We have an integrator who fits out rehabilitation clinics and wants a gait training robot for people relearning to walk. The patient stands on two driven footplates, partly carried by a hoist and harness, and practises walking and stairs on the spot. Each machine goes into one clinic's treatment room, so it has to come in pieces through a 900 mm door and stand level on the floor it finds there. Set up, it gets 2.6 x 2.6 m of floor, a 3.1 m ceiling and at most 650 kg. The patient arrives from behind in a wheelchair up to 650 mm wide, without a ramp. We also want a screen for the patient, which may stand outside that area.

Each footplate has to drive 100 kg and the hoist has to carry 200 kg. I need walking up to 2 km/h with 500 mm steps, stairs with 180 mm risers, and toes 15° up at heel strike and 30° down at push-off. The therapist must be able to change the pattern between patients. The hoist needs at least 700 mm of stroke, and one helper must get the patient down in a power cut. The patient needs something to hold on both sides, with a stop in reach of either hand. The therapist needs a seat in front of the patient, good for 100 kg. Everything gets wiped with disinfectant.

Supply is one ordinary 230 V, 16 A socket, 3 kW at most. It's a medical device, so IEC 60601-1 applies. We expect to sell 40 a year. Build cost should stay under €45,000, with no more than €10,000 in tooling. Processes and suppliers are up to you.

The designer's answer:

**What the patient asks of the machine**

- Walking: 2 km/h in 500 mm steps is 0.9 s a step. A foot stands for about 60% of a 1.8 s cycle, so it runs back 0.556 m/s x 1.08 s = 600 mm. It returns in 0.72 s, peaking near 1.3 m/s.
- Stairs: a standing foot sinks about 1.2 risers, 216 mm, plus clearance.
- Loads: 981 N on a plate, at the heel or the ball of the foot; 2,000 N on the hoist, possibly all on one rope.

**Decisions**

1. **Two housings beside an open lane.** Drives under the feet would need a ramp. The travel and lift drives therefore stand in 510 mm wide housings beside a 950 mm lane. Only a floor tie at the front and the gantry overhead join the sides, so the rear stays open.

2. **Three programmed axes a foot.** A crank is cheaper, but a 600 mm path needs a 300 mm throw and gives one fixed curve. Walking and stairs need different curves, so each foot gets travel, lift and pitch servos.

3. **Travel by belt, 800 mm.** A 25 mm screw with 25 mm lead would turn at 3,100 rpm, too near whirling over a metre. A 30 mm toothed belt moves 256 mm a turn of its pulley.
   - Turning about 60 kg of carriage and leg from 1.3 m/s forth to 0.56 m/s back in 0.18 s asks 620 N, and the slope 102 N: 722 N for a moment. The 1 kW motor through 8:1 gives 570 N rated, 1,200 N peak, at 1.5 m/s.
   - The plate's load lies 377 mm from two size 25 rails, 140 mm apart: 370 N m / 0.14 m = 2.6 kN over two blocks rated 26.5 kN each.
   - The track rises 10° to the rear. A level one at the same middle height would stand 100 mm higher at the nose, which is now about 340 mm high.

4. **Lift by a swinging arm.** A vertical slide would open the wall over the whole foot path. An arm needs only a 56 mm shaft through a long slot, closed by brushes. At 390 mm radius and 27° each way it lifts 354 mm. On stairs a foot travels about 1.2 treads of 280 mm, or 336 mm; over that the slope takes 58 mm, leaving 296 mm.
   - 981 N at the heel with the arm level asks 378 N m. Arm and plate add an estimated 80 N m. The 120:1 reducer is rated 412 N m and peaks at 1,029 N m, so this load suits a stride, and also a long stand, in which nothing turns.
   - The reducer's bearings see 981 N x 0.424 m = 416 N m of tilt, against 1,660 N m.

5. **Pitch by a link inside the arm.** A motor at the ankle would sit beside the patient's foot and add swinging mass. The motor and flat 100:1 reducer stay high on the arm. Two 50 mm cranks and a 337 mm link run down a drop member 57 x 40 mm.
   - The ball of the foot asks 981 N x 0.19 m = 186 N m, and push-off 224 N m; the drive gives 240 N m rated.
   - The link bears 224 / 0.05 = 4.5 kN, and 7.4 kN at the ends of the range. At its eyes, 34 mm wide less a 23 mm bore and 10 mm thick, the S355 sees 67 MPa.
   - The crank end puts about 9 kN on its bearing, so that one is a roller bearing with 53 kN static capacity.
   - At that bearing the 25 mm pitch shaft carries up to 7.4 kN x 45 mm = 333 N m of bending and 224 N m of torque, about 250 MPa. It is tempered 42CrMo4.

6. **A winch, not a counterweight.** Up to 200 kg of weights would take the machine from 515 to 715 kg. A 1 kW servo turns an 80 mm drum through a self-locking 60:1 worm. 2,000 N asks 80 N m; it gives 110 N m.
   - Each shoulder has its own 4 mm rope, which breaks at 10 kN: five times the whole load.
   - A trunk that moves 20 mm each way at 67 steps a minute needs 140 mm/s; the winch does 209. Sprung rockers under the sheaves take up the rest.
   - A safety catch holds the drum if the worm wheel strips.
   - The 100 x 100 x 3 mm beam sees at most 1.4 kN m, about 55 MPa at its rope holes.

7. **Seat on the floor tie.** The tie already crosses the lane where the therapist sits. 1,000 N in mid-span gives 239 N m, 13 MPa in the 60 x 80 x 3 mm tube. The seat rolls 600 mm sideways.

8. **Cut, folded and welded.** Moulded housings would spend the tooling budget on 40 machines a year. The frames are S235 tube and laser-cut plate, the covers 2 mm aluminium. Machining is kept mainly for arms, shafts, bearing seats, clamps and small turned parts.

9. **One socket for seven motors.** Their ratings add up to 8 kW, but the legs carry in turn, so the controller caps the drives together at 11.5 A. A 3,000 VA isolating transformer and a medical filter serve the safety standard. Two stop buttons act through a safety relay on the drives' torque and the contactor, and the brakes close.

10. **Cables through the axes.** One energy chain a side follows the carriage. The pitch and load-cell cables pass through the hollow lift shaft's 26 mm bore. Cables between the housings run inside the tie.

**Making**

- Frames, gantry, posts, handrails: sawn tube and laser-cut plate, MAG-welded, powder-coated. Rail seats are milled after welding.
- Covers, trays, treads: laser-cut and folded.
- Arms, clamps, saddles, hubs: milled. Shafts, drum, idlers, cross tubes: turned. Cranks: milled in one piece with their pins.
- Collars and mats: cut from EPDM sheet. Rollers and rope guides: turned acetal.
- Bought: motors, reducers, rails, belts, drives, load cells, harness, seat top, screen and trolley.

**Putting it together**

1. Bolt the two side frames to the tie and level the twelve feet.
2. Fit inner panels, rails, idlers, travel drives and belts.
3. Add carriages, lift drives and chains; slide in the wired trays.
4. Clamp on the arms with their links, then footplates and cuffs.
5. Raise one upright, the beam with its winch, then the other.
6. Bolt on posts, lower the top covers over them, add handrails and stops.
7. Close rear and outer panels, add seat and screen, zero the encoders, proof-load.

For service, the outer panels unscrew and the middle top cover lifts out under the handrail, front edge first.

**Check against the brief**

- 900 mm door: met; a housing is 572 mm wide over its lift shaft, and the screen trolley passes lengthwise at about 740 mm.
- Level on site: met for floors up to 27 mm out, by screw feet. Their 80 mm studs stand 27 mm above the lock nuts; 60 mm studs would take only 7 mm.
- Floor and ceiling: met; 2.30 m wide over the touch panel, 2.30 m deep over the seat, 2.80 m high.
- Mass: met by estimate, 515 kg; to be weighed.
- Wheelchair: width met, with 738 mm between the arm covers' screw heads and no sill at the rear. The chair stops behind the footplates; how near it gets to the hoist is to be tested.
- 100 kg a footplate: met. Standing still on one heel with the arm level asks about 460 N m. The reducer's 412 N m rating is for turning; at rest it may bear its peak of 1,029 N m. The lift motor then gives 460 / 120 = 3.8 N m of its rated 4.9.
- Hoist: 200 kg met; stroke 800 mm, met.
- Power cut: missed as drawn. A long crank works from the floor at 27 N and 4.2 mm a turn, so 700 mm takes 167 turns. But its 150 mm throw hits the upright, 80 mm from its axis, and its plain hexagon can't lean clear. It must get a ball end.
- Speed, step and stairs: met, as worked above.
- Toe angles: met in the stride. Walking 600 mm about mid-travel, the arm stands 16° up at heel strike, which leaves 44°. At push-off the toe end reaches 128 mm under the pitch axis, which stands 146 mm high. The floor aside, the joint allows 60° up and 45° down at the arm's lowest place. At its highest only 6° up remains.
- Changing the pattern: met, by program.
- Seat, 100 kg: met. Pushed aside it stands in an arm's way, so a switch blocks the foot drives until it is back near the middle. There the footplates, fully forward with the arm at its highest, reach 14 mm past its edge in plan, where the therapist's shins are: a guard or a shorter travel must be worked out.
- Handholds and stops: met; rails 1,120 mm high, buttons 0.56 m from the shoulder in plan. Reach is to be tested with small patients.
- Screen: met, on its own trolley.
- Disinfectant: coatings and post seals to be tested.
- Supply: met for the robot alone if the transformer loses under 125 W, to be checked on its data sheet; otherwise the drives' cap must come down. The drives' 11.5 A and 1 A for the 24 V supply make 12.5 A x 230 V = 2,875 W. The screen's 45 W bring that to 2,920 W, which leaves only 80 W for the transformer's loss; with the drives at 12 A it would be 3,035 W. Missed with the screen: it has a mains cord of its own, which needs a second socket. Before release the robot must get an outlet for it behind the isolating transformer. The outlet's place, fuses and wiring have to be worked out, and a way for the cord clear of wheelchair and therapist.
- IEC 60601-1: to be tested.
- Cost and tooling: not costed; both need quotes for 40 a year before release. Tube, folded sheet and catalogue drives serve both, and no part needs a mould.

The arm's lower end reaches 66 mm below the pitch axis, so the soles stay more than 120 mm above the floor and the hoist must lift the patient on. A loaded arm is estimated to spring nearly 5 mm toward a wall 7 mm away; that needs testing first. The model still lacks the screen's outlet, the crank's ball end and protection for the therapist's shins.

design.py (build123d, millimetres) builds the pieces and their assembly, and ends with product, the parts list, where each made piece names the folder of its shop programs. Part 1 of 7:

FILE: design.py
"""Gait rehabilitation training robot: two footplates with three servo axes each, and a body-weight hoist.

x runs to the patient's left, y to the rear, z up. Sizes are those of the left side; the right side is its mirror image.
Along the track, u runs up the slope and v stands square to it. In an arm, a runs to the rear and b up from the lift axis.
"""
from functools import cache
from math import asin, atan2, copysign, cos, degrees, pi, radians, sin, tan

from build123d import *


# Housings
INNER, OUTER = 475, 985
SKIN = 2
HEM, TOP = 26, 680
RIDGE_Y, TAIL_Y = 65, 1430
LID_Y = 780  # butt joint in the level top
DECK = 20.4  # slope of the front deck
FACET, LIP, SEAM = 35, 24, 0.8
SLOPE = 10  # slope of the slot and lean of the nose
AXIS_Y, AXIS_Z = -238, 271  # lift axis at mid-travel
NOSE_U = -594
BAND, SLOT, SLOT_END = 64, 72, 500  # with a buffer pressed home, 25 mm stay free for a finger beside the lift shaft
OUTER_BAND_END = 90
ARCH_W, ARCH_TOP = 56, 102
MID = (INNER + OUTER) / 2
FRAME_IN, FRAME_OUT = INNER + SKIN, OUTER - SKIN
LIP_SCREW_DROP = 48
OUTER_SCREWS_Y = (-760, -450, -140, 200, 700, 1050, 1380)
INNER_SCREWS_Y = OUTER_SCREWS_Y[-3:]
PANEL_STUDS = ((-550, 70), (-550, -65), (-200, -125), (-40, 155), (250, -130), (400, 155), (760, -130), (760, 155))
NOSE_STUDS = [(x, v) for x in (-150, 150) for v in (-110, 140)]
REAR_SCREWS = [(x, z) for x in (-230, 230) for z in (110, 350, 590)]
FAN, FAN_PITCH, FAN_Z = 120, 105, 420
INLET_X, INLET_Z, INLET_PITCH, PANEL_EARTH, RESET_AT = -110, 200, 80, (20, 200), (130, 540)

# Side frames
SILL, SILL_Z = 40, 30
SILL_TOP = SILL_Z + SILL
SILL_X = (FRAME_IN + SILL / 2, FRAME_OUT - SILL / 2)
FEET_Y = (-547, 100, 1300)
WALL, WALL_END, WALL_TAIL = 10, 620, 700
WALL_BACK = FRAME_IN + WALL
BEAM_W, BEAM_H, BEAM_V, BEAM_END = 60, 40, 120, 880
BEAM_TOP = BEAM_V + BEAM_H / 2
RIB, RIB_HALF = 4, 250
TRACK_RIB_Y, REAR_RIBS_Y = 380, (1190, TAIL_Y - SKIN - RIB)
FRAME_U = NOSE_U + SKIN + RIB

# Floor tie and seat
TIE_Y, TIE_W, TIE_H = -715, 60, 80
TIE_Z = SILL_Z + TIE_H / 2
TIE_SCREWS = [(y, z) for z in (20, -20) for y in (-19, 19)]
TIE_HOLE, TIE_HOLE_Z, SEAT_SWITCH_Z = 22, 20, 22
SEAT_X, SEAT_TOP, SEAT_W, SEAT_D, SEAT_H = -300, 520, 440, 300, 64
SLIDER_L, SLIDER_T, CHEEK_L, CHEEK_T, SLIDER_PLAY, SOCKET_H = 120, 5, 260, 8, 1, 72
SLIDER_HALF, ROLLER_D, ROLLER_AXLE, ROLLER_X = TIE_W / 2 + SLIDER_PLAY, 24, 12, 115
ROLLERS_Z = (SILL_Z + TIE_H + ROLLER_D / 2, SILL_Z - ROLLER_D / 2 - SLIDER_PLAY)

# Travel axis
TRAVEL = 800
RAIL_V, RAIL_L, RAIL_U, RAIL_PITCH = 70, 1140, 168, 60
RAIL_W, RAIL_H, BLOCK_H, BLOCK_PITCH = 23, 22, 40, 35  # size 25 profile rail, ISO 12090-1
RAIL_X = WALL_BACK - 1
RAIL_SCREWS = [(RAIL_U - RAIL_L / 2 + RAIL_PITCH * (k + 0.5), v) for v in (-RAIL_V, RAIL_V) for k in range(RAIL_L // RAIL_PITCH)]
BLOCKS = [(u, v) for v in (-RAIL_V, RAIL_V) for u in (85, 250)]
BLOCK_SCREWS = [(u + i * BLOCK_PITCH / 2, v + j * BLOCK_PITCH / 2) for u, v in BLOCKS for i in (-1, 1) for j in (-1, 1)]
CARRIAGE_X, CARRIAGE_T = RAIL_X + BLOCK_H, 20
CARRIAGE_FRONT, CARRIAGE_REAR, CARRIAGE_V = -99, 280, 96
CARRIAGE_BACK = CARRIAGE_X + CARRIAGE_T
# A buffer takes 150 J in 42 mm: carriage and leg, 60 kg at 1.5 m/s, bring 68 J, and a drive that goes on pushing 50 J
BUFFER_D, BUFFER_L, BUFFER_X, BUFFER_GAP, BUFFER_PLATE_T, STRIKER_T, STRIKER_SCREWS_V = 50, 63, 554, 5, 12, 8, (-16, 16)
REAR_STOP_U = CARRIAGE_REAR + STRIKER_T + TRAVEL / 2 + BUFFER_GAP + BUFFER_L
BELT_X, BELT_W, BELT_PITCH, PULLEY_TEETH = 506, 30, 8, 32  # HTD 8M
PULLEY_R = PULLEY_TEETH * BELT_PITCH / (2 * pi)
BELT_BACK, BELT_LAND, BELT_TIP = 0.19, 0.086, 0.48  # from the pitch line, in pitches
IDLER_U, IDLER_FLANGE, PULLEY_U = -528, 42, 832
NIP_U, NIP_H, NIP_FOOT = IDLER_U + 38, 35, 3
NIP_SCREWS = [(NIP_U, v) for v in (-51, 51)]
CLAMP_U, CLAMP_H, CLAMP_TEETH = 167, 36, 8  # teeth of each belt end; the ends meet in the middle groove
CLAMP_L, CLAMP_BOSS_L, CLAMP_BOSS_V, CLAMP_WING_V = (2 * CLAMP_TEETH + 1) * BELT_PITCH, 64, 56.5, 45.5
CLAMP_SCREWS = [(CLAMP_U + u, v) for v in (49.5, 27) for u in (-24, 24)]
GEAR_PLATE_X, DRIVE_PLATE, PILLAR_L = 531, 10, 127
GEARHEAD_X = GEAR_PLATE_X + DRIVE_PLATE
GEAR_PLATE_U, JACK_SCREWS = PULLEY_U - 50, [(v, GEAR_PLATE_X + DRIVE_PLATE / 2) for v in (-60, 60)]
MOTOR_PLATE_X = GEARHEAD_X + PILLAR_L
SHORT_BELT_X, SHORT_BELT_W, SHORT_PITCH, SHORT_TEETH, SHORT_SPAN = 650, 25, 5, (60, 30), 135.4  # HTD 5M, 500 long
MOTOR_U = PULLEY_U + SHORT_SPAN
SPACERS = [(PULLEY_U + u, v) for u in (-20, 60) for v in (-60, 60)]
PILLARS = [(MOTOR_U + u, v) for u in (-42, 42) for v in (-52, 52)]
GEARHEAD_RATIO, LIFT_RATIO, PITCH_RATIO, HOIST_RATIO = 4, 120, 100, 60
SWITCH_U, SWITCH_LEAD_U = (-427, 427), 477  # the switches sense the lift reducer's flange from 2 mm past the stroke
CHAIN_X, CHAIN_U, CHAIN_V, CHAIN_R, CHAIN_W, CHAIN_H, CHAIN_RUN = 785, 270, 50, 100, 66, 30, 225
SHELF_U, CHAIN_PIN = CHAIN_U - 28, 8
SHELF_SCREWS, CHAIN_SCREWS = [(SHELF_U + u, 0) for u in (-13, 13)], [(SHELF_U, CHAIN_X + x) for x in (-27, 27)]
TROUGH_W, TROUGH_V, TROUGH_END = 80, CHAIN_V - 2 * CHAIN_R - CHAIN_H / 2, 700

# Servo motors: square, length, pilot, bolt circle, bolt, shaft, shaft length
TRAVEL_SERVO = (80, 165, 70, 90, 6, 19, 40)
LIFT_SERVO = (100, 175, 95, 115, 8, 19, 40)
PITCH_SERVO = HOIST_SERVO = TRAVEL_SERVO
SERVO_FLANGE, SERVO_SOCKET = 10, 35

# Lift axis
ARM_L, LIFT = 390, 27
POSE = {"left": 6, "right": 0}  # each arm above its lowest place
PIVOT_A, PIVOT_B = round(ARM_L * cos(radians(LIFT))), -round(ARM_L * sin(radians(LIFT)))
CAP_X, ARM_X, WEB_X, ARM_BACK = 410, 426, 438, 466  # the gap to the wall lets a loaded arm spring, and admits no finger
DROP_FRONT, DROP_REAR, STRIP_B = 351, 408, (66, 92)
ARM_COVER_X, ARM_COVER_GAP = 372, 5
ARM_COVER = ((495, 82), (470, 234), (163, 275), (-79, 222), (-140, 82))
COVER_PILLARS = ((45, 205), (75, 96), (248, 216))
ARM_TIES = ((170, 104, 0), (DROP_FRONT + 14, 30, 90), (DROP_FRONT + 14, -70, 90))  # place and way of the cable
PINCH_A, PINCH_B, PINCH_SLIT = -46, (-20, 34), (1, 8)  # the screw, the lug and the slit of the arm's clamp
BACK_SCREWS = ((280, 80), (280, 160), (419, 80), (335, 217), (358, 20), (358, -95), (316, -195))
LIFT_SHAFT, LIFT_BORE, LIFT_SQUARE = 56, 26, 42
STOP_ANGLE = 180 + SLOPE - LIFT  # the stop lug, and the square's diagonal, in the arm
LUG_R, LUG_W = 66, 24
CAP_ANGLE, CAP_CIRCLE, CAP_L, CAP_TONGUE = STOP_ANGLE - 45, 41, 95, 28
OUTPUT_X, OUTPUT_CIRCLE, LIFT_MOTOR_X, LIFT_OFFSET = 544, 80, 660, -85
REDUCER_SCREWS = [(82 * cos(radians(a)), s * 82 * sin(radians(a))) for a in (15, 60, 95, 130) for s in (1, -1)]
OVERRUN = 3  # degrees from the end of a range to its hard stop
PRESS = 0.04

# Pitch axis
# 100 kg on the ball of the foot, 190 ahead of the axis, ask 186 N m, and 224 at push-off; the link then bears 4.5 kN, and 7.4 at the ends of the range
PITCH_RANGE = (-60, 45)  # toe up, toe down, with the arm at its lowest
CRANK_ANGLE = -sum(PITCH_RANGE) / 2
CRANK_B, CRANK_R, CRANK_X, CRANK_T, CRANK_SQUARE = 160, 50, WEB_X + 2.5, 12, 30
CRANK_HUB, CRANK_EYE, CRANK_SHAFT = 27, 17.5, 40
LINK_L, LINK_W, LINK_T, LINK_X, PIN, BUSH = CRANK_B - PIVOT_B, 14, 10, CRANK_X + CRANK_T + 0.3, 20, 23
CLIP_D, CLIP_W, CRANK_GROOVE = 19, 1.3, CRANK_T + LINK_T + 0.5  # groove for a DIN 471 circlip 20
CHANNEL_X = LINK_X - 1.3
PITCH_CASE, PITCH_CASE_T, PITCH_FLANGE, PITCH_BOLTS, PITCH_INPUT, PITCH_MOTOR_X = 130, 62, 18, 110, 77, WEB_X - 20
TUBE_X, TUBE_CIRCLE, BALL_BEARING, ROLLER_BEARING = 200, 70, 12, 30
ROLLER_BEARING_X = ARM_X + 2 - ROLLER_BEARING
HUB_X, HUB_L, HUB_W, HUB_H = 114, 80, 62, 44
HUB_SCREWS = [(HUB_X + x, y) for x in (24, HUB_L - 24) for y in (-22, 22)]
KEY_L = 56  # DIN 6885 A 8 x 7

# Footplates and cuffs, from the pitch axis
FOOT_X, FOOT_Y, FOOT_W, FOOT_L = 120, -128, 140, 330
HEEL_Y, ANKLE_Y, INSTEP_Y, BALL_Y = -5, -70, -82, -190
TOE_H, INSTEP_H = 45, 85  # rise of the foot straps
BASE_T, CELL_H, TREAD_T, MAT_T, RIM = 12, 14, 3, 4, 29
BASE_TOP = HUB_H / 2 + BASE_T
TREAD_Z = BASE_TOP + CELL_H
SOLE_Z = TREAD_Z + TREAD_T + MAT_T
CELLS = [(x, y) for y in (-132, 78) for x in (-38, 38)]  # from the plate's middle
RIM_SCREWS_Y, RIM_SCREW_Z = [y - FOOT_Y for y in (BALL_Y, INSTEP_Y, HEEL_Y - 50, HEEL_Y - 28)], 19
AMP_Y, AMP_SIZE, AMP_PITCH = -155, (60, 40), (52, 32)
SKIRT_W, SKIRT_T, MOUNT_SCREW = 5, 15, -13
STRUT_X, STRUT_Y, STRUT, STRUT_TAIL, STRUT_SWING = 240, -125, 25, 32, 25
FORK_W, FORK_L, FORK_H, FORK_PIVOT, FORK_SCREWS_Y, WASHER_T, DISC_SPRINGS = 40, 40, 48, 35, (-11, 11), 1.6, 4
STRUT_Z = BASE_TOP + FORK_PIVOT
FORK_FLOOR = FORK_PIVOT - STRUT / 2 / cos(radians(STRUT_SWING)) - FORK_L / 2 * tan(radians(STRUT_SWING))
STRUT_L, STRUT_KNOB = 136, 109
ROD, ROD_L, CUFF_RANGE = 20, 435, (-67, 40)
ROD_STOPS = ((1, STRUT_Z + STRUT_L - CUFF_RANGE[0] + 4.25), (-1, STRUT_Z - STRUT / 2 - CUFF_RANGE[1] - 4.25))  # face and height of two screw heads
CUFF_BAR_L = 150
KNEE_Z, KNEE_OFFSET, KNEE_D, KNEE_T = 415, 22, 76, 30
ROD_Y = STRUT_Y + 0.5
KNEE_Y = ROD_Y - KNEE_OFFSET
CUFF_H, CUFF_FLAT, CUFF_R, CUFF_WRAP, CUFF_LEG, CUFF_BACK = 128, 70, 36, 70, 28, 20
CUFF_SCREWS = [(x, z) for x in (-24, 24) for z in (-50, 50)]

# Handrails
POST_X, POST_W, POST_D = 573, 40, 80
FRONT_POST_Y, REAR_POST_Y = -527, 1259
SEAT_PLATE_T, FLANGE_T, REAR_SEAT_Z = 12, 8, 628
FLANGE_SCREWS = [(x, y) for x in (-36, 36) for y in (-42, 42)]
HAND_Z, HAND_W, HAND_H, HAND_WALL = 1100, 50, 40, 2.5
HAND_FRONT, HAND_SEAM, HAND_REAR = -596, 285, 1420
POST_TOP = HAND_Z - HAND_H / 2
POST_SCREWS, POST_CABLE_Y, RAIL_PAD_T = ((-9, -22), (9, -22)), 18, 8
GRAB_X, GRAB_D, GRAB_Y, GRAB_R = 410, 28, 262, 70
END_SCREWS_X, END_T = (POST_X + 14, POST_X - 14, GRAB_X), 8
BUTTON_Y, POD_D, POD_H = -452, 48, 36
POD_SCREWS = ((0, -19.5), (0, 19.5))
COLLAR_W, COLLAR_L, COLLAR_T = 76, 126, 5
PENDANT_SOCKET_Y, FINE_PITCH, MAGNETS_Z = -400, 1, (-35, -135)
STOP_NOTCH, STOP_NOTCH_R = 3.2, 13  # IEC 60947-5-1

# Gantry and hoist
UPRIGHT_X, UPRIGHT_W, UPRIGHT_D, GANTRY_Y = 998, 50, 100, -40
UPRIGHT_Z, UPRIGHT_WALL, GANTRY_TOP, TOP_BEAM = 40, 3, 2500, 100
STANCHION_TOP, GANTRY_BOLT_Y = 430, 30
FOOT_BOLTS_Z, HEAD_BOLTS_Z, FOOT_CABLE_Z, HEAD_CABLE_Z = (90, 380), (2330, 2472), 235, 2432
ROPE_X, ROPE, ROPE_HOLE, TERMINAL_L = 195, 4, 40, 120  # steel rope 7 x 19, which breaks at 10 kN
HOIST_RANGE = (-280, 520)  # paid out
WINCH_X, WINCH_Z, DRUM_D, SHEAVE_D = 850, 2715, 80, 100
DRUM_Z, DRUM_L, GROOVE_PITCH, GROOVE_DEPTH, GROOVE_ROOT = 12, 76, 5, 1.4, 1.7
ANCHORS_Z, ANCHOR_R, ANCHOR_D, WOUND = (41, 6), 25, 13, 4.75  # left and right rope; turns as drawn, of which 2.7 always stay on
KEEPERS, KEEPER_L = ((51.5, 0), (-51.5, 0)), 81
WINCH_Y = GANTRY_Y + TOP_BEAM / 2 + 10  # face of the worm gearbox
WORM_DOWN, WORM_BACK, WORM_INPUT, WORM_BOLTS, HAND_DRIVE_X = 63, 52, 95, 90, 97
SHEAVES_X = (ROPE_X + SHEAVE_D / 2, -ROPE_X + SHEAVE_D / 2)
# Each sheave rides on a sprung rocker, which gives about 70 mm under 1250 N. The right one stands on a riser, so that its rope passes above the left sheave
ROCKER_L, ROCKER_RISE, ROCKER_H, ROCKER_SWING, RISER_H = 250, 40, 108, 18, 60
ROCKER_T, ROCKER_GAP, ROCKER_HUB_D, ROCKER_HUB_L, ROCKER_PLAY = 8, 24, 32, 52, 0.5
SHEAVE_HUB = ROCKER_GAP - 2 * ROCKER_PLAY  # it slips between the welded and coated cheeks
SPRING_ARMS, SPRING_BOLT_Z = (148, 170), 26  # the left rope rises more steeply; these arms give both ropes the same rate
SPRING_WIRE, SPRING_D, SPRING_COILS, SPRING_FREE, SPRING_L, SPRING_CAP_T, CUP_D = 6.5, 44, 9.5, 149, 145, 5, 52
CUP_DEPTH = SPRING_L + SPRING_CAP_T - ROCKER_H
STEM_D, STEM_L, GUIDE_H, GUIDE_SPIGOT, CUP_FLOOR = 14, 100, 60, 24, 5
GUARDS, PIN_FLAT, PIN_KEEPER_SCREWS = ((-30, 52), (-60, 4)), 11, ((-8, -19), (8, -19))  # from the sheave's axis
HOOD_X, HOOD_TOP, HOOD_REAR, HOOD_SCREWS_X, HOOD_SCREW_Z = (-225, 978), 2795, 160, (-170, 60, 450, 740), 2475
HOIST_SWITCH_X, BEAM_CABLE_X = ROPE_X + 38, 700
BEAM_MOUNTS = [Plane((BEAM_CABLE_X - 110, -25, TOP_BEAM / 2)), *[Plane((x, TOP_BEAM / 2, 30), (1, 0, 0), (0, 1, 0)) for x in (400, 20)]]  # from the beam's middle
HANDLE_X, HANDLE_Z, HANDLE_L, HANDLE_THROW, HANDLE_CLIPS_Z, HANDLE_OFF, CLIP_STRIP = UPRIGHT_X + 31, 350, 1350, 150, (750, 1550), 14, 0.6  # the lowering crank as stowed
DISC_Z, DISC_D = 2078, 100
HANGER_HALF, HANGER_YAW, HANGER_T, CLEVIS_H = 122, 25, 8, 50
HANGER_BOLTS, EYE_Z, BUCKLE_H = ((-22, -38), (22, -38)), -66, 45
VEST_Z, VEST_W, VEST_D, WEBBING, GROIN_ANGLE = (1110, 1370), 440, 380, 3, 55
PANEL_TILT, PANEL_AT, PANEL_SCREW_Z, PANEL_CABLE_Z, BRACKET_T = 32, (1149, GANTRY_Y, 1343), 1466, 1215, 5

# Screen trolley
TROLLEY_AT, TROLLEY_YAW, POLE_X = (1362, -893), -41, 92
CASTORS = ((-410, -415), (410, -415), (-400, 250), (400, 250))
SCREEN_W, SCREEN_H, SCREEN_Z = 690, 430, 1468

# Electrics
TRAY_Y, TRAY_T = (640, 1180), 2
TRAY_Z = SILL_TOP + TRAY_T
TRAY_SCREWS_Y = (665, 1155)
DRIVE_X, DRIVES_Y = 700, {"lift": 775, "pitch": 840, "travel": 905, "hoist": 970}
CASES = {"Servo drive": (170, 55, 150), "Controller": (180, 120, 50), "Transformer": (200, 200, 148), "Power supply": (199, 98, 50),
         "Contactor": (58, 45, 60), "Safety relay": (100, 45, 115), "Fuse block": (50, 60, 60)}  # length, width, height
UNITS_AT = {"Controller": (700, 1090), "Transformer": (872, 1084), "Power supply": (630, 1090), "Contactor": (790, 970), "Safety relay": (680, 970), "Fuse block": (555, 890)}
TERMINALS = {"Servo drive": {"power": (-60, 5.08, 3), "bus": (0, 3.81, 6)}, "Controller": {"bus": (0, 3.81, 8), "fan": (50, 3.81, 2)},
             "Transformer": {"primary": (35, 8, 2), "secondary": (-62, 8, 4)}, "Power supply": {"mains": (80, 8, 3), "out": (-30, 8, 2)},
             "Contactor": {"line": (21, 10, 2), "load": (7, 10, 2), "mirror": (-7, 10, 2), "coil": (-21, 10, 2)},
             "Fuse block": {"feed": (-16, 8, 2), "ways": (0, 5.08, 6), "fan": (16, 3.81, 2)},
             "Safety relay": {"bus": (0, 3.81, 8), "out": (35, 3.81, 4)}}  # place along the top, pitch, poles
HEADER, END_SOCKET_Z = 6, 28
IO_AT, IO_SIZE, IO_PITCH, IO_Z = (630, 692), (160, 80), (150, 60), SILL_TOP + 8
IO_PLUGS = {"J2": -50, "J3": -19, "J4": 1, "J5": 19, "J6": 35, "J7": 58}  # along the front edge: link, stop, pendant, limits, footplate
IO_BUS_Y, IO_SEAT_X = 30, 45
AMP_INPUTS = {"J1": (-15, -1), "J2": (15, -1), "J3": (-15, 1), "J4": (15, 1)}  # place across the board, edge
EARTH_STUDS = {"left": [(560, 1015), (600, 1160)], "right": [(560, 990), (590, 1025), (720, 1160), (600, 1160)]}
TRAY_MOUNTS = ((592, 807), (592, 937))
LANES = {"power": 545, "seat": 612, "lift": 896, "pitch": 910, "hoist": 924, "gantry": 940}
LADDER_Z, LADDER_END = 82, 612
LADDERS = {"inner": (532, 706, -670), "outer": (876, 956, 140)}  # sides and front end
RUNG, RUNG_PITCH, LAST_RUNG, TIE_PITCH = 24, 120, 580, 13

SIDES = {"left": 1, "right": -1}
X, Y, Z = Vector(1, 0, 0), Vector(0, 1, 0), Vector(0, 0, 1)
CUT = Mode.SUBTRACT
SIDE = Plane.YZ.location  # (y, z, x)
TRACK = Pos(0, AXIS_Y, AXIS_Z) * SIDE * Rot(0, 0, SLOPE)  # (u, v, x)
NOSE = TRACK * Plane((NOSE_U + SKIN, 0, MID), Z, -X).location  # inner face of the nose panel: (x, v, forward)
FRONT_DECK = Pos(0, RIDGE_Y, TOP) * Rot(DECK, 0, 0)


def polar(r, angle, x=0, y=0):
    return x + r * cos(radians(angle)), y + r * sin(radians(angle))


def circle(d, count, start=0, x=0, y=0):
    return [polar(d / 2, start + 360 * k / count, x, y) for k in range(count)]


def square(w, h, x=0, y=0):
    return [(x + i * w / 2, y + j * h / 2) for i, j in ((-1, -1), (1, -1), (1, 1), (-1, 1))]


def on_track(u, v):
    """(y, z) of a point of the track."""
    return polar(v, SLOPE + 90, *polar(u, SLOPE, AXIS_Y, AXIS_Z))


def track_u(y, v):
    return (y - AXIS_Y + v * sin(radians(SLOPE))) / cos(radians(SLOPE))


def track_v(u, z):
    return (z - AXIS_Z - u * sin(radians(SLOPE))) / cos(radians(SLOPE))


def track_z(y, v):
    return on_track(track_u(y, v), v)[1]


def deck_z(y, under=0):
    """Height of the line that runs so far under the housing's top."""
    return min(TOP - under, TOP - (RIDGE_Y - y) * tan(radians(DECK)) - under / cos(radians(DECK)))


def deck_v(u, under=0):
    y, z = on_track(u, 0)
    return (deck_z(y, under) - z) * cos(radians(DECK)) / cos(radians(DECK - SLOPE))


def at(point, way=Z):
    return Plane(Vector(point), z_dir=way).location


# Features. Each works on the part that is being built.
def block(x0, x1, y0, y1, z0, z1, mode=Mode.ADD, r=0):
    with BuildSketch(Plane.XY.offset(z0)) as outline:
        with Locations(((x0 + x1) / 2, (y0 + y1) / 2)):
            RectangleRounded(x1 - x0, y1 - y0, r) if r else Rectangle(x1 - x0, y1 - y0)
    extrude(outline.sketch, z1 - z0, mode=mode)


def prism(points, height, plane=Plane.XY, mode=Mode.ADD, r=0):
    with BuildSketch(plane) as outline:
        Polygon(*points, align=None)
        if r:
            fillet(outline.vertices(), r)
    extrude(outline.sketch, height, dir=plane.z_dir, mode=mode)


def rods(d, points, way, length, mode=Mode.ADD):
    with Locations(*[at(p, way) for p in points]):
        Cylinder(d / 2, length, align=(Align.CENTER, Align.CENTER, Align.MIN), mode=mode)


def drill(d, points, way, depth):
    rods(d, points, way, depth, CUT)


def holes(d, points, z0, z1):
    drill(d, [(x, y, z0) for x, y in points], Z, z1 - z0)


COARSE = {3: 0.5, 4: 0.7, 5: 0.8, 6: 1, 8: 1.25, 10: 1.5, 12: 1.75}


def tap(m, points, way, depth):
    """Blind threads, drilled three pitches deeper."""
    drill(m, points, way, depth)
    drill(round(m - COARSE[m], 1), points, way, depth + 3 * COARSE[m])


def countersink(d, points, way):
    with Locations(*[at(p, way) for p in points]):
        Cone(d / 2, d / 10, 0.4 * d, align=(Align.CENTER, Align.CENTER, Align.MIN), mode=CUT)


def slots(length, d, points, height, plane=Plane.XY, rotation=0):
    with BuildSketch(plane) as outline:
        with Locations(*points):
            SlotOverall(length, d, rotation=rotation)
    extrude(outline.sketch, height, dir=plane.z_dir, mode=CUT)


def turned(profile, mode=Mode.ADD, place=Location()):
    """Revolves (radius, z) about z."""
    with BuildSketch(Plane(place * Plane.XZ.location)) as half:
        Polygon(*profile, align=None)
    revolve(half.sketch, Axis.Z.located(place), mode=mode)


def clip_groove(r, z):
    return [(r, z), (CLIP_D / 2, z), (CLIP_D / 2, z + CLIP_W), (r, z + CLIP_W)]


def box_tube(w, h, wall, start, end, plane=Plane.XY):
    with BuildSketch(plane.offset(start)) as section:
        RectangleRounded(w, h, 2 * wall)
        RectangleRounded(w - 2 * wall, h - 2 * wall, wall, mode=CUT)
    extrude(section.sketch, end - start)


def flange(plane, a, b, angle, length, t, r, lean=(0, 0)):
    """Bends a flange, up if the angle is positive, from the edge a to b of a sheet that lies on the plane, left of that edge.
    Returns the flange's plane and free edge."""
    a, b, up = plane.from_local_coords(a), plane.from_local_coords(b), plane.z_dir
    along, width = (b - a).normalized(), (b - a).length
    centre = a + up * (t + r if angle > 0 else -r)
    hinge = Axis((0, 0, 0), along * (-1 if angle > 0 else 1))
    revolve(Face(Wire.make_polygon([a, b, b + up * t, a + up * t])), Axis(centre, hinge.direction), abs(angle))
    leg = Plane(centre + (a - centre).rotate(hinge, abs(angle)), along.cross(up).rotate(hinge, abs(angle)), up.rotate(hinge, abs(angle)))
    tip = (length, lean[0] * length), (length, width - lean[1] * length)
    prism([(0, 0), *tip, (0, width)], t, leg)
    return leg, *tip


def ribbon(points, across, width, t):
    """Webbing through the points; across gives the way of its width at each."""
    points, sections = [Vector(p) for p in points], []
    for k, point in enumerate(points):
        run = (points[min(k + 1, len(points) - 1)] - points[max(k - 1, 0)]).normalized()
        side = Vector(across[k]) - run * run.dot(Vector(across[k]))
        sections.append(Face.make_rect(width[k] if isinstance(width, tuple) else width, t, Plane(point, side, run)))
    loft(sections, ruled=True)


def mirrored(piece):
    with BuildPart() as part:
        mirror(piece, Plane.YZ)
    return part.part


ALONG_Y = Plane((0, 0, 0), X, Y)  # a section (x, -z) that is extruded to the rear


# Side frames: MAG-welded in a jig
def make_sill():
    with BuildPart() as part:
        box_tube(SILL, SILL, 2.5, -900, TAIL_Y - SKIN, ALONG_Y)
        front = on_track(FRAME_U, track_v(FRAME_U, SILL_Z + SILL / 2))[0]
        split(bisect_by=Plane((0, front, 0), z_dir=(0, *polar(1, SLOPE))))
        holes(20.2, [(0, y) for y in FEET_Y], -SILL, SILL)
        drill(5, [(0, y, SILL / 2) for y in TRAY_SCREWS_Y], -Z, 5)
        drill(5, [(-SILL, y, 0) for y in OUTER_SCREWS_Y], X, 2 * SILL)
        drill(16, [(-SILL, TIE_Y + y, 0) for y, z in TIE_SCREWS[2:]], X, 2 * SILL)
    return part.part


def make_foot_sleeve():
    with BuildPart() as part:
        turned([(6, 0), (9.5, 0), (10, 0.5), (10, SILL - 0.5), (9.5, SILL), (6.5, SILL), (6.5, 22), (6, 22)])
    return part.part


def crush_sleeve(bore, d, length):
    """Carries a bolt's preload across a hollow."""
    with BuildPart() as part:
        turned([(bore / 2, 0), (d / 2 - 0.5, 0), (d / 2, 0.5), (d / 2, length - 0.5), (d / 2 - 0.5, length), (bore / 2, length)])
    return part.part


def make_sill_sleeve():
    return crush_sleeve(9, 15.8, SILL)


def make_cross_member():
    with BuildPart() as part:
        half = (SILL_X[1] - SILL_X[0] - SILL) / 2
        box_tube(UPRIGHT_D, SILL, 3, -half, half, Plane.YZ)
    return part.part


@cache
def make_left_track_wall():
    with BuildPart() as part:
        prism([on_track(FRAME_U, track_v(FRAME_U, SILL_TOP)), (WALL_END, SILL_TOP), (WALL_END, 310), (WALL_TAIL, 370), (WALL_TAIL, 510),
               on_track(BEAM_END + 10, 170), on_track(-265, 170), on_track(FRAME_U, 110)], WALL, upright := Plane(TRACK.inverse() * SIDE))
        block(-SLOT_END, SLOT_END, -SLOT / 2, SLOT / 2, 0, WALL, CUT, r=3)
        for u0, u1 in ((SLOT_END + 30, 600), (650, REAR_STOP_U - 20), (GEAR_PLATE_U + 10, PULLEY_U + 60)):
            block(u0, u1, -SLOT / 2, SLOT / 2, 0, WALL, CUT, r=15)
        for y0, y1 in ((-60, 40), (160, 350), (415, 580)):
            prism([(y0, 105), (y1, 105), (y1, track_z(y1, -155)), (y0, track_z(y0, -155))], WALL, upright, CUT, r=15)
        slots(2 * (ARCH_TOP - HEM), ARCH_W, [(y, HEM) for y in FEET_Y[:2]], WALL, upright, 90)
        for v in (-RAIL_V, RAIL_V):  # each rail lies against the lower shoulder of its seat
            block(RAIL_U - RAIL_L / 2 - 12, RAIL_U + RAIL_L / 2 + 12, v - RAIL_W / 2, v + RAIL_W / 2 + 2, WALL - 1, WALL, CUT, r=9)
        holes(6, RAIL_SCREWS + NIP_SCREWS, 0, WALL)
        holes(12.2, SPACERS, 0, WALL)
        holes(7, PANEL_STUDS, 0, WALL)
        holes(10.5, [(IDLER_U, 0)], 0, WALL)
        countersink(22.4, [(IDLER_U, 0, 0)], Z)
        drill(9, [upright.from_local_coords((TIE_Y + y, TIE_Z + z)) for y, z in TIE_SCREWS[:2]], Z, WALL)
        drill(TIE_HOLE, [upright.from_local_coords((TIE_Y, TIE_Z + TIE_HOLE_Z))], Z, WALL)
    return part.part


def make_right_track_wall():
    return mirrored(make_left_track_wall())


def make_track_beam():
    with BuildPart() as part:
        box_tube(BEAM_H, BEAM_W, 3, FRAME_U, BEAM_END, Plane.YZ)
        drill(4, [(u + k, 0, BEAM_W / 2) for u in SWITCH_U for k in (-10, 10)], -Z, 5)
        drill(16, [(SWITCH_LEAD_U, 0, BEAM_W / 2)], -Z, 5)
    return part.part


def rib_outline(bottom, top):
    """A cross-section of the housing, clear of the top cover's facets and lips."""
    flat = RIB_HALF - FACET
    return [(-RIB_HALF, bottom), (RIB_HALF, bottom), (RIB_HALF, top - FACET), (flat, top), (-flat, top), (-RIB_HALF, top - FACET)]


def rib_blank(top):
    prism(rib_outline(SILL_Z, top), RIB)
    for x in SILL_X:
        block(x - MID - SILL / 2, x - MID + SILL / 2, 0, SILL_TOP, 0, RIB, CUT)


def make_nose_bulkhead():
    with BuildPart() as part:
        prism(rib_outline(track_v(FRAME_U, SILL_Z), deck_v(NOSE_U + SKIN, SKIN)), RIB)
        block(-60, 205, -90, 120, 0, RIB, CUT, r=25)
        holes(7, NOSE_STUDS, 0, RIB)
    return part.part


def track_bulkhead(y):
    """Holds the wall above and below the carriage's way."""
    rib_blank(deck_z(y, SKIN))
    wall, beam = WALL_BACK - MID, WALL_BACK + BEAM_W - MID
    low, high = track_z(y, -106), track_z(y + RIB, BEAM_TOP)
    block(-RIB_HALF, wall, 0, track_z(y + RIB, 171), 0, RIB, CUT)
    prism([(wall - 1, low), (-80, low), (-20, 180), (160, 180), (185, 205), (185, high - 45), (160, high - 20), (beam + 40, high - 20),
           (beam + 25, high - 37), (beam, high - 37), (beam, high), (wall - 1, high)], RIB, mode=CUT)
    for x0, x1, _ in LADDERS.values():
        block(x0 - MID - 8, x1 - MID + 8, LADDER_Z - SKIN, 125, 0, RIB, CUT, r=8)
    block(-180, 180, high + 35, deck_z(y, 50), 0, RIB, CUT, r=20)


def make_gantry_bulkhead():
    with BuildPart() as part:
        track_bulkhead(GANTRY_Y - UPRIGHT_D / 2 - RIB)
    return part.part


def make_track_bulkhead():
    with BuildPart() as part:
        track_bulkhead(TRACK_RIB_Y)
        x, floor = CHAIN_X - MID, track_z(TRACK_RIB_Y, TROUGH_V - 3)
        block(x - TROUGH_W / 2 - 15, x + TROUGH_W / 2 + 15, 170, floor + 20, 0, RIB)
        block(x - TROUGH_W / 2, x + TROUGH_W / 2, floor, floor + 20, 0, RIB, CUT)
    return part.part


def make_rear_bulkhead():
    with BuildPart() as part:
        rib_blank(TOP - SKIN)
        block(-205, 205, 70, 615, 0, RIB, CUT, r=60)
        holes(5, REAR_SCREWS, 0, RIB)
    return part.part


def make_chain_trough():
    with BuildPart() as part:
        front, half = track_u(GANTRY_Y - UPRIGHT_D / 2, TROUGH_V), TROUGH_W / 2 - 6
        block(front, TROUGH_END, -half, half, 0, 3)
        flange(Plane.XY, (CHAIN_U, -half), (TROUGH_END, -half), 90, 20, 3, 3)
        flange(Plane.XY, (TROUGH_END, half), (CHAIN_U, half), 90, 20, 3, 3)
        holes(5, [(u, x - CHAIN_X) for u, x in CHAIN_SCREWS], 0, 3)
    return part.part


def cable_ladder(x0, x1, front):
    """Each rung has a row of slots for cable ties."""
    rungs = range(LAST_RUNG, front + RUNG, -RUNG_PITCH)
    with BuildPart() as part:
        with BuildSketch():
            Polygon(*square(x1 - x0, LADDER_END - front, 0, (LADDER_END + front) / 2), align=None)
            with Locations(*[(0, y + RUNG_PITCH / 2) for y in rungs[1:]]):
                RectangleRounded(x1 - x0 - 16, RUNG_PITCH - RUNG, 3, mode=CUT)
            with Locations(*[(0, y) for y in rungs]), GridLocations(TIE_PITCH, 0, (x1 - x0) // TIE_PITCH, 1):
                Rectangle(4, 10, mode=CUT)
        extrude(amount=SKIN)
    return part.part


def make_inner_cable_ladder():
    return cable_ladder(*LADDERS["inner"])


def make_outer_cable_ladder():
    return cable_ladder(*LADDERS["outer"])


def make_stanchion():
    with BuildPart() as part:
        box_tube(UPRIGHT_W, UPRIGHT_D, 3, 0, STANCHION_TOP - SILL_TOP)
        drill(50, [(-UPRIGHT_W, 0, FOOT_CABLE_Z - SILL_TOP)], X, 2 * UPRIGHT_W)
    return part.part


def gantry_plate(z0, z1, bolts_z, cable_z, cable_d):
    t = UPRIGHT_X - FRAME_OUT
    with BuildPart() as part:
        block(-55, 55, z0, z1, 0, t, r=5)
        holes(12, [(y, z) for z in bolts_z for y in (-GANTRY_BOLT_Y, GANTRY_BOLT_Y)], 0, t)
        holes(cable_d, [(0, cable_z)], 0, t)
    return part.part


def make_gantry_pad():
    return gantry_plate(UPRIGHT_Z, STANCHION_TOP, FOOT_BOLTS_Z, FOOT_CABLE_Z, 50)


def make_post_seat():
    with BuildPart() as part:
        block(490 - POST_X, 52, REAR_RIBS_Y[0] + RIB - REAR_POST_Y, REAR_RIBS_Y[1] - REAR_POST_Y, 0, SEAT_PLATE_T, r=3)
        block(-20, 22, 70, 140, 0, SEAT_PLATE_T, CUT, r=12)
        holes(8, FLANGE_SCREWS, 0, SEAT_PLATE_T)
        holes(30, [(0, 0)], 0, SEAT_PLATE_T)
    return part.part


def make_buffer_plate():
    """Bridges the belt at each end of the track, in (v, x). The rear one also takes the jack screws that tighten the belt."""
    edge = BUFFER_X + BUFFER_D / 2 + 3
    with BuildPart() as part:
        prism([(-95, WALL_BACK), (BEAM_V - BEAM_H / 2, WALL_BACK), (BEAM_V - BEAM_H / 2, 545), (40, edge), (-40, edge), (-95, 535)], BUFFER_PLATE_T)
        block(-48, 48, WALL_BACK - 10, CARRIAGE_X, 0, BUFFER_PLATE_T, CUT, r=4)
        holes(8, [(0, BUFFER_X), *JACK_SCREWS], 0, BUFFER_PLATE_T)
    return part.part


def make_tie_liner():
    """Lines the cables' way through track wall and tie plug."""
    r, length = TIE_HOLE / 2, WALL + 13
    with BuildPart() as part:
        turned([(r - 1.25, 1 - length), (r - 0.9, -length), (r - 0.4, -length), (r - 0.1, 1 - length), (r - 0.1, 1 - WALL), (r + 0.03, 2 - WALL), (r + 0.03, 0),
                (r + 1.25, 0), (r + 1.25, 2), (r - 0.25, 2), (r - 1.25, 1)])
    return part.part


def make_floor_tie():
    with BuildPart() as part:
        box_tube(TIE_W, TIE_H, 3, -FRAME_IN, FRAME_IN, Plane.YZ)
        drill(6, [(s * (-SEAT_X + CHEEK_L / 2 + 5), TIE_W / 2, 0) for s in (1, -1)], -Y, 5)
        drill(12, [(0, TIE_W / 2, SEAT_SWITCH_Z)], -Y, 5)
    return part.part


def make_tie_plug():
    with BuildPart() as part:
        block(-TIE_W / 2 + 3.1, TIE_W / 2 - 3.1, -TIE_H / 2 + 3.1, TIE_H / 2 - 3.1, 0, 12, r=4)
        holes(8, TIE_SCREWS, 0, 12)
        holes(TIE_HOLE, [(0, TIE_HOLE_Z)], 0, 12)
    return part.part


# Covers
def lip_screws(ys):
    return [(y, deck_z(y, LIP_SCREW_DROP)) for y in ys]


def side_screws(ys):
    return lip_screws(ys) + [(y, SILL_Z + SILL / 2) for y in ys]


def top_cover(y0, y1, lean, screws, post_y=0, opening=0):
    """A deck with its facets and lips, whose ends lean in. Origin: the middle of the ridge."""
    r, deck = SKIN, Plane.XY.offset(-SKIN)
    setback = (r + SKIN) * tan(radians(22.5))
    half = (OUTER - INNER) / 2 - FACET - setback
    with BuildPart() as part:
        block(-half, half, y0, y1, -SKIN, 0)
        for a, b, ends in (((half, y0), (half, y1), lean), ((-half, y1), (-half, y0), lean[::-1])):
            facet = flange(deck, a, b, -45, (FACET - SKIN) * 2 ** 0.5 - 2 * setback, SKIN, r, [k * sin(radians(45)) for k in ends])
            flange(*facet, -45, LIP, SKIN, r, ends)
        if opening:
            prism(square(POST_W + 4, opening, POST_X - MID, post_y), SKIN, deck, CUT, r=4)
        for x, y, z in screws:
            drill(6.4, [(x - MID - 2 * SKIN, y, z)], X, 4 * SKIN)
    return part.part


def make_left_front_cover():
    nose, post = ((y - RIDGE_Y) / cos(radians(DECK)) for y in (on_track(NOSE_U, deck_v(NOSE_U))[0], FRONT_POST_Y))
    screws = [(FRONT_DECK.inverse() * Pos(FRAME_OUT, y, z)).position for y, z in lip_screws(OUTER_SCREWS_Y) if y < RIDGE_Y]
    return top_cover(nose, -SEAM, (-tan(radians(DECK - SLOPE)), tan(radians(DECK / 2))), screws, post, POST_D + 12)


def level_screws(front, rear):
    return [(x, y - RIDGE_Y, z - TOP) for x, ys in ((FRAME_OUT, OUTER_SCREWS_Y), (FRAME_IN, INNER_SCREWS_Y)) for y, z in lip_screws(ys) if front < y < rear]


@cache
def make_left_middle_cover():
    return top_cover(SEAM, LID_Y - RIDGE_Y, (tan(radians(DECK / 2)), 0), level_screws(RIDGE_Y, LID_Y))


def make_right_middle_cover():
    return mirrored(make_left_middle_cover())


@cache
def make_left_rear_cover():
    return top_cover(LID_Y - RIDGE_Y, TAIL_Y - RIDGE_Y, (0, 0), level_screws(LID_Y, TAIL_Y), REAR_POST_Y - RIDGE_Y, POST_D + 4)


def make_cover_rib():
    """Bonded under the middle cover's rear edge."""
    with BuildPart() as part:
        box_tube(40, 20, 2, -215, 215, Plane.YZ)
    return part.part


def make_right_front_cover():
    return mirrored(make_left_front_cover())


def make_right_rear_cover():
    return mirrored(make_left_rear_cover())


def side_blank(band_end):
    """A side of the housing in (y, z), with the dark band open at the nose."""
    prism([on_track(NOSE_U, track_v(NOSE_U, HEM)), (TAIL_Y, HEM), (TAIL_Y, TOP - FACET), (RIDGE_Y + FACET * tan(radians(DECK / 2)), TOP - FACET),
           on_track(NOSE_U, deck_v(NOSE_U, FACET)), on_track(NOSE_U, BAND / 2 - 16), on_track(NOSE_U + 6, BAND / 2 - 16), on_track(NOSE_U + 22, BAND / 2),
           on_track(band_end, BAND / 2), on_track(band_end, -BAND / 2), on_track(NOSE_U, -BAND / 2)], SKIN, r=2)


def make_inner_panel():
    with BuildPart() as part:
        side_blank(SLOT_END)
        block(TIE_Y - TIE_W / 2 - 3, TIE_Y + TIE_W / 2 + 3, 0, TIE_Z + TIE_H / 2 + 3, 0, SKIN, CUT, r=6)
        slots(2 * (ARCH_TOP - HEM), ARCH_W, [(FEET_Y[0], HEM)], SKIN, rotation=90)
        holes(6.5, side_screws(INNER_SCREWS_Y), 0, SKIN)
        holes(5, [on_track(*stud) for stud in PANEL_STUDS], 0, SKIN)
    return part.part


def outer_panel(y0, y1):
    with BuildPart() as part:
        side_blank(OUTER_BAND_END)
        block(GANTRY_Y - 58, GANTRY_Y + 58, 0, STANCHION_TOP + 3, 0, SKIN, CUT, r=6)
        holes(6.5, side_screws(OUTER_SCREWS_Y), 0, SKIN)
        block(y0, y1, 0, TOP, 0, SKIN, Mode.INTERSECT)
    return part.part


def make_front_outer_panel():
    return outer_panel(-1000, GANTRY_Y - 0.5)


def make_rear_outer_panel():
    return outer_panel(GANTRY_Y + 0.5, TAIL_Y + 1)


def make_band_strip():
    with BuildPart() as part:
        block(NOSE_U, OUTER_BAND_END + 16, -BAND / 2 - 16, BAND / 2 + 16, 0, SKIN, r=3)
        slots(44, 5, [(-300 + 12 * k, 0) for k in range(30)], SKIN, rotation=90)  # air inlet
    return part.part


def make_nose_panel():
    with BuildPart() as part:
        prism(rib_outline(track_v(NOSE_U, HEM), deck_v(NOSE_U, SKIN + 0.3)), SKIN, r=12)
        holes(5, NOSE_STUDS, 0, SKIN)
    return part.part


def rear_panel(inlet):
    with BuildPart() as part:
        prism(rib_outline(HEM, TOP - SKIN - 0.3), SKIN, r=12)
        holes(6, REAR_SCREWS, 0, SKIN)
        holes(4.5, square(FAN_PITCH, FAN_PITCH, 0, FAN_Z), 0, SKIN)
        for k in range(-6, 7):
            slots(2 * round((56 ** 2 - (8 * k) ** 2) ** 0.5), 5, [(0, FAN_Z + 8 * k)], SKIN)
        if inlet:
            prism(square(64, 36, INLET_X, INLET_Z), SKIN, mode=CUT, r=2)
            holes(4.5, [(INLET_X + s * INLET_PITCH / 2, INLET_Z) for s in (1, -1)], 0, SKIN)
            holes(5, [PANEL_EARTH], 0, SKIN)
            holes(22.3, [RESET_AT], 0, SKIN)
    return part.part


def make_left_rear_panel():
    return rear_panel(False)


def make_right_rear_panel():
    return rear_panel(True)


def make_carriage():
    swing = LIFT + OVERRUN
    with BuildPart() as part:
        prism([(CARRIAGE_FRONT, -40), (CARRIAGE_FRONT + 56, -CARRIAGE_V), (CARRIAGE_REAR, -CARRIAGE_V), (CARRIAGE_REAR, CARRIAGE_V),
               (CARRIAGE_FRONT + 56, CARRIAGE_V), (CARRIAGE_FRONT, 40)], CARRIAGE_T, r=6)
        holes(108, [(0, 0)], 0, CARRIAGE_T)
        holes(120, [(0, 0)], CARRIAGE_T - 3.5, CARRIAGE_T)
        flank = [*[polar(LUG_W / 2, 90 - swing, *polar(r, 180 - swing)) for r in (30, LUG_R + 6)], polar(LUG_R + 6, 166)]  # the stop lug swings between these flanks
        prism([*flank, *[(u, -v) for u, v in flank[::-1]]], CARRIAGE_T, mode=CUT, r=6.5)
        holes(6.6, BLOCK_SCREWS, 0, CARRIAGE_T)
        holes(11, BLOCK_SCREWS, CARRIAGE_T - 7, CARRIAGE_T)
        holes(6.6, [(u, s * v) for u, v in CLAMP_SCREWS for s in (1, -1)], 0, CARRIAGE_T)
        holes(8, REDUCER_SCREWS, 0, CARRIAGE_T)
        tap(6, [(u, v, CARRIAGE_T) for u, v in SHELF_SCREWS], -Z, 14)
        for u, way in ((CARRIAGE_FRONT, X), (CARRIAGE_REAR, -X)):
            tap(8, [(u, v, CARRIAGE_T / 2) for v in STRIKER_SCREWS_V], way, 15)
    return part.part


def make_buffer_striker():
    """Widens each end of the carriage to the buffer's face. Origin: between its screws."""
    with BuildPart() as part:
        block(-30, 30, -CARRIAGE_T / 2, BUFFER_X + BUFFER_D / 2 + 2 - CARRIAGE_X - CARRIAGE_T / 2, 0, STRIKER_T, r=3)
        holes(8.6, [(v, 0) for v in STRIKER_SCREWS_V], 0, STRIKER_T)
        countersink(17.92, [(v, 0, STRIKER_T) for v in STRIKER_SCREWS_V], -Z)
    return part.part


def make_clamp_back():
    """Keeps the belt's ends in the comb. Its boss stands between two guide blocks, and its wings pass beside them."""
    half = [(CLAMP_L / 2, PULLEY_R + BELT_BACK * BELT_PITCH), (CLAMP_L / 2, CLAMP_WING_V), (CLAMP_BOSS_L / 2, CLAMP_WING_V), (CLAMP_BOSS_L / 2, CLAMP_BOSS_V)]
    with BuildPart() as part:
        with BuildSketch() as outline:
            Polygon(*half, *[(-u, v) for u, v in half[::-1]], align=None)
            fillet(outline.vertices().group_by(Axis.Y)[1].sort_by(Axis.X)[1:3], 8.5)
            fillet(outline.vertices().group_by(Axis.Y)[-1], 2)
            fillet(outline.vertices().group_by(Axis.Y)[0], 1)
        extrude(amount=CLAMP_H)
        tap(6, [(u - CLAMP_U, v, CLAMP_H) for u, v in CLAMP_SCREWS[:2]], -Z, 12)
    return part.part


def make_clamp_comb():
    land = PULLEY_R - BELT_LAND * BELT_PITCH
    with BuildPart() as part:
        block(-CLAMP_L / 2, CLAMP_L / 2, 18, land, 0, CLAMP_H)
        for k in range(-CLAMP_TEETH, CLAMP_TEETH + 1):
            block(k * BELT_PITCH - 2.6, k * BELT_PITCH + 2.6, land - 3.4, land, 0, CLAMP_H, CUT)
        tap(6, [(u - CLAMP_U, v, CLAMP_H) for u, v in CLAMP_SCREWS[2:]], -Z, 12)
    return part.part


def make_idler():
    """Origin: the belt's middle. Press seats for two 6004 bearings."""
    r = round(PULLEY_R - BELT_TIP * BELT_PITCH, 1)
    half = [(18.5, 3.5), (20.99, 3.5), (20.99, 17), (21.5, 17.5), (IDLER_FLANGE, 17.5), (IDLER_FLANGE, 15.5), (r, 15.5)]
    with BuildPart() as part:
        turned(half + [(radius, -z) for radius, z in half[::-1]])
    return part.part


def make_nip_guard():
    """Stands between the belt's strands, and keeps a finger that passes the brushes out of the idler's nips."""
    with BuildPart() as part:
        prism(square(18, 118), NIP_FOOT, r=4)
        prism(square(18, 68), NIP_H)
        holes(2 * IDLER_FLANGE + 2, [(IDLER_U - NIP_U, 0)], 0, NIP_H)
        holes(6.6, [(0, v) for u, v in NIP_SCREWS], 0, NIP_FOOT)
    return part.part


def make_idler_stud():
    with BuildPart() as part:
        turned([(0, 0), (13.5, 0), (13.5, 3.5), (9.995, 3.5), (9.995, 34.5), (9.5, 34.5), (9.5, 35.8), (9.995, 35.8), (9.995, 37.3), (9.5, 37.8), (0, 37.8)])
        tap(10, [(0, 0, 0)], Z, 18)
    return part.part


def make_gear_plate():
    with BuildPart() as part:
        block(GEAR_PLATE_U, MOTOR_U + 58, -76, 76, 0, DRIVE_PLATE, r=10)
        holes(60, [(PULLEY_U, 0)], 0, DRIVE_PLATE)
        holes(6.6, circle(76, 4, 45, PULLEY_U), 0, DRIVE_PLATE)
        holes(9, PILLARS, 0, DRIVE_PLATE)
        slots(19, 9, SPACERS, DRIVE_PLATE)  # the jack screws push it along these, to 600 N in each span of the long belt
    return part.part


def make_motor_plate():
    with BuildPart() as part:
        block(-58, 58, -66, 66, 0, DRIVE_PLATE, r=10)
        holes(TRAVEL_SERVO[2], [(0, 0)], 0, DRIVE_PLATE)
        holes(TRAVEL_SERVO[4], circle(TRAVEL_SERVO[3], 4, 45), 0, DRIVE_PLATE)
        slots(14, 9, [(u - MOTOR_U, v) for u, v in PILLARS], DRIVE_PLATE)  # the short belt is tightened in these
    return part.part
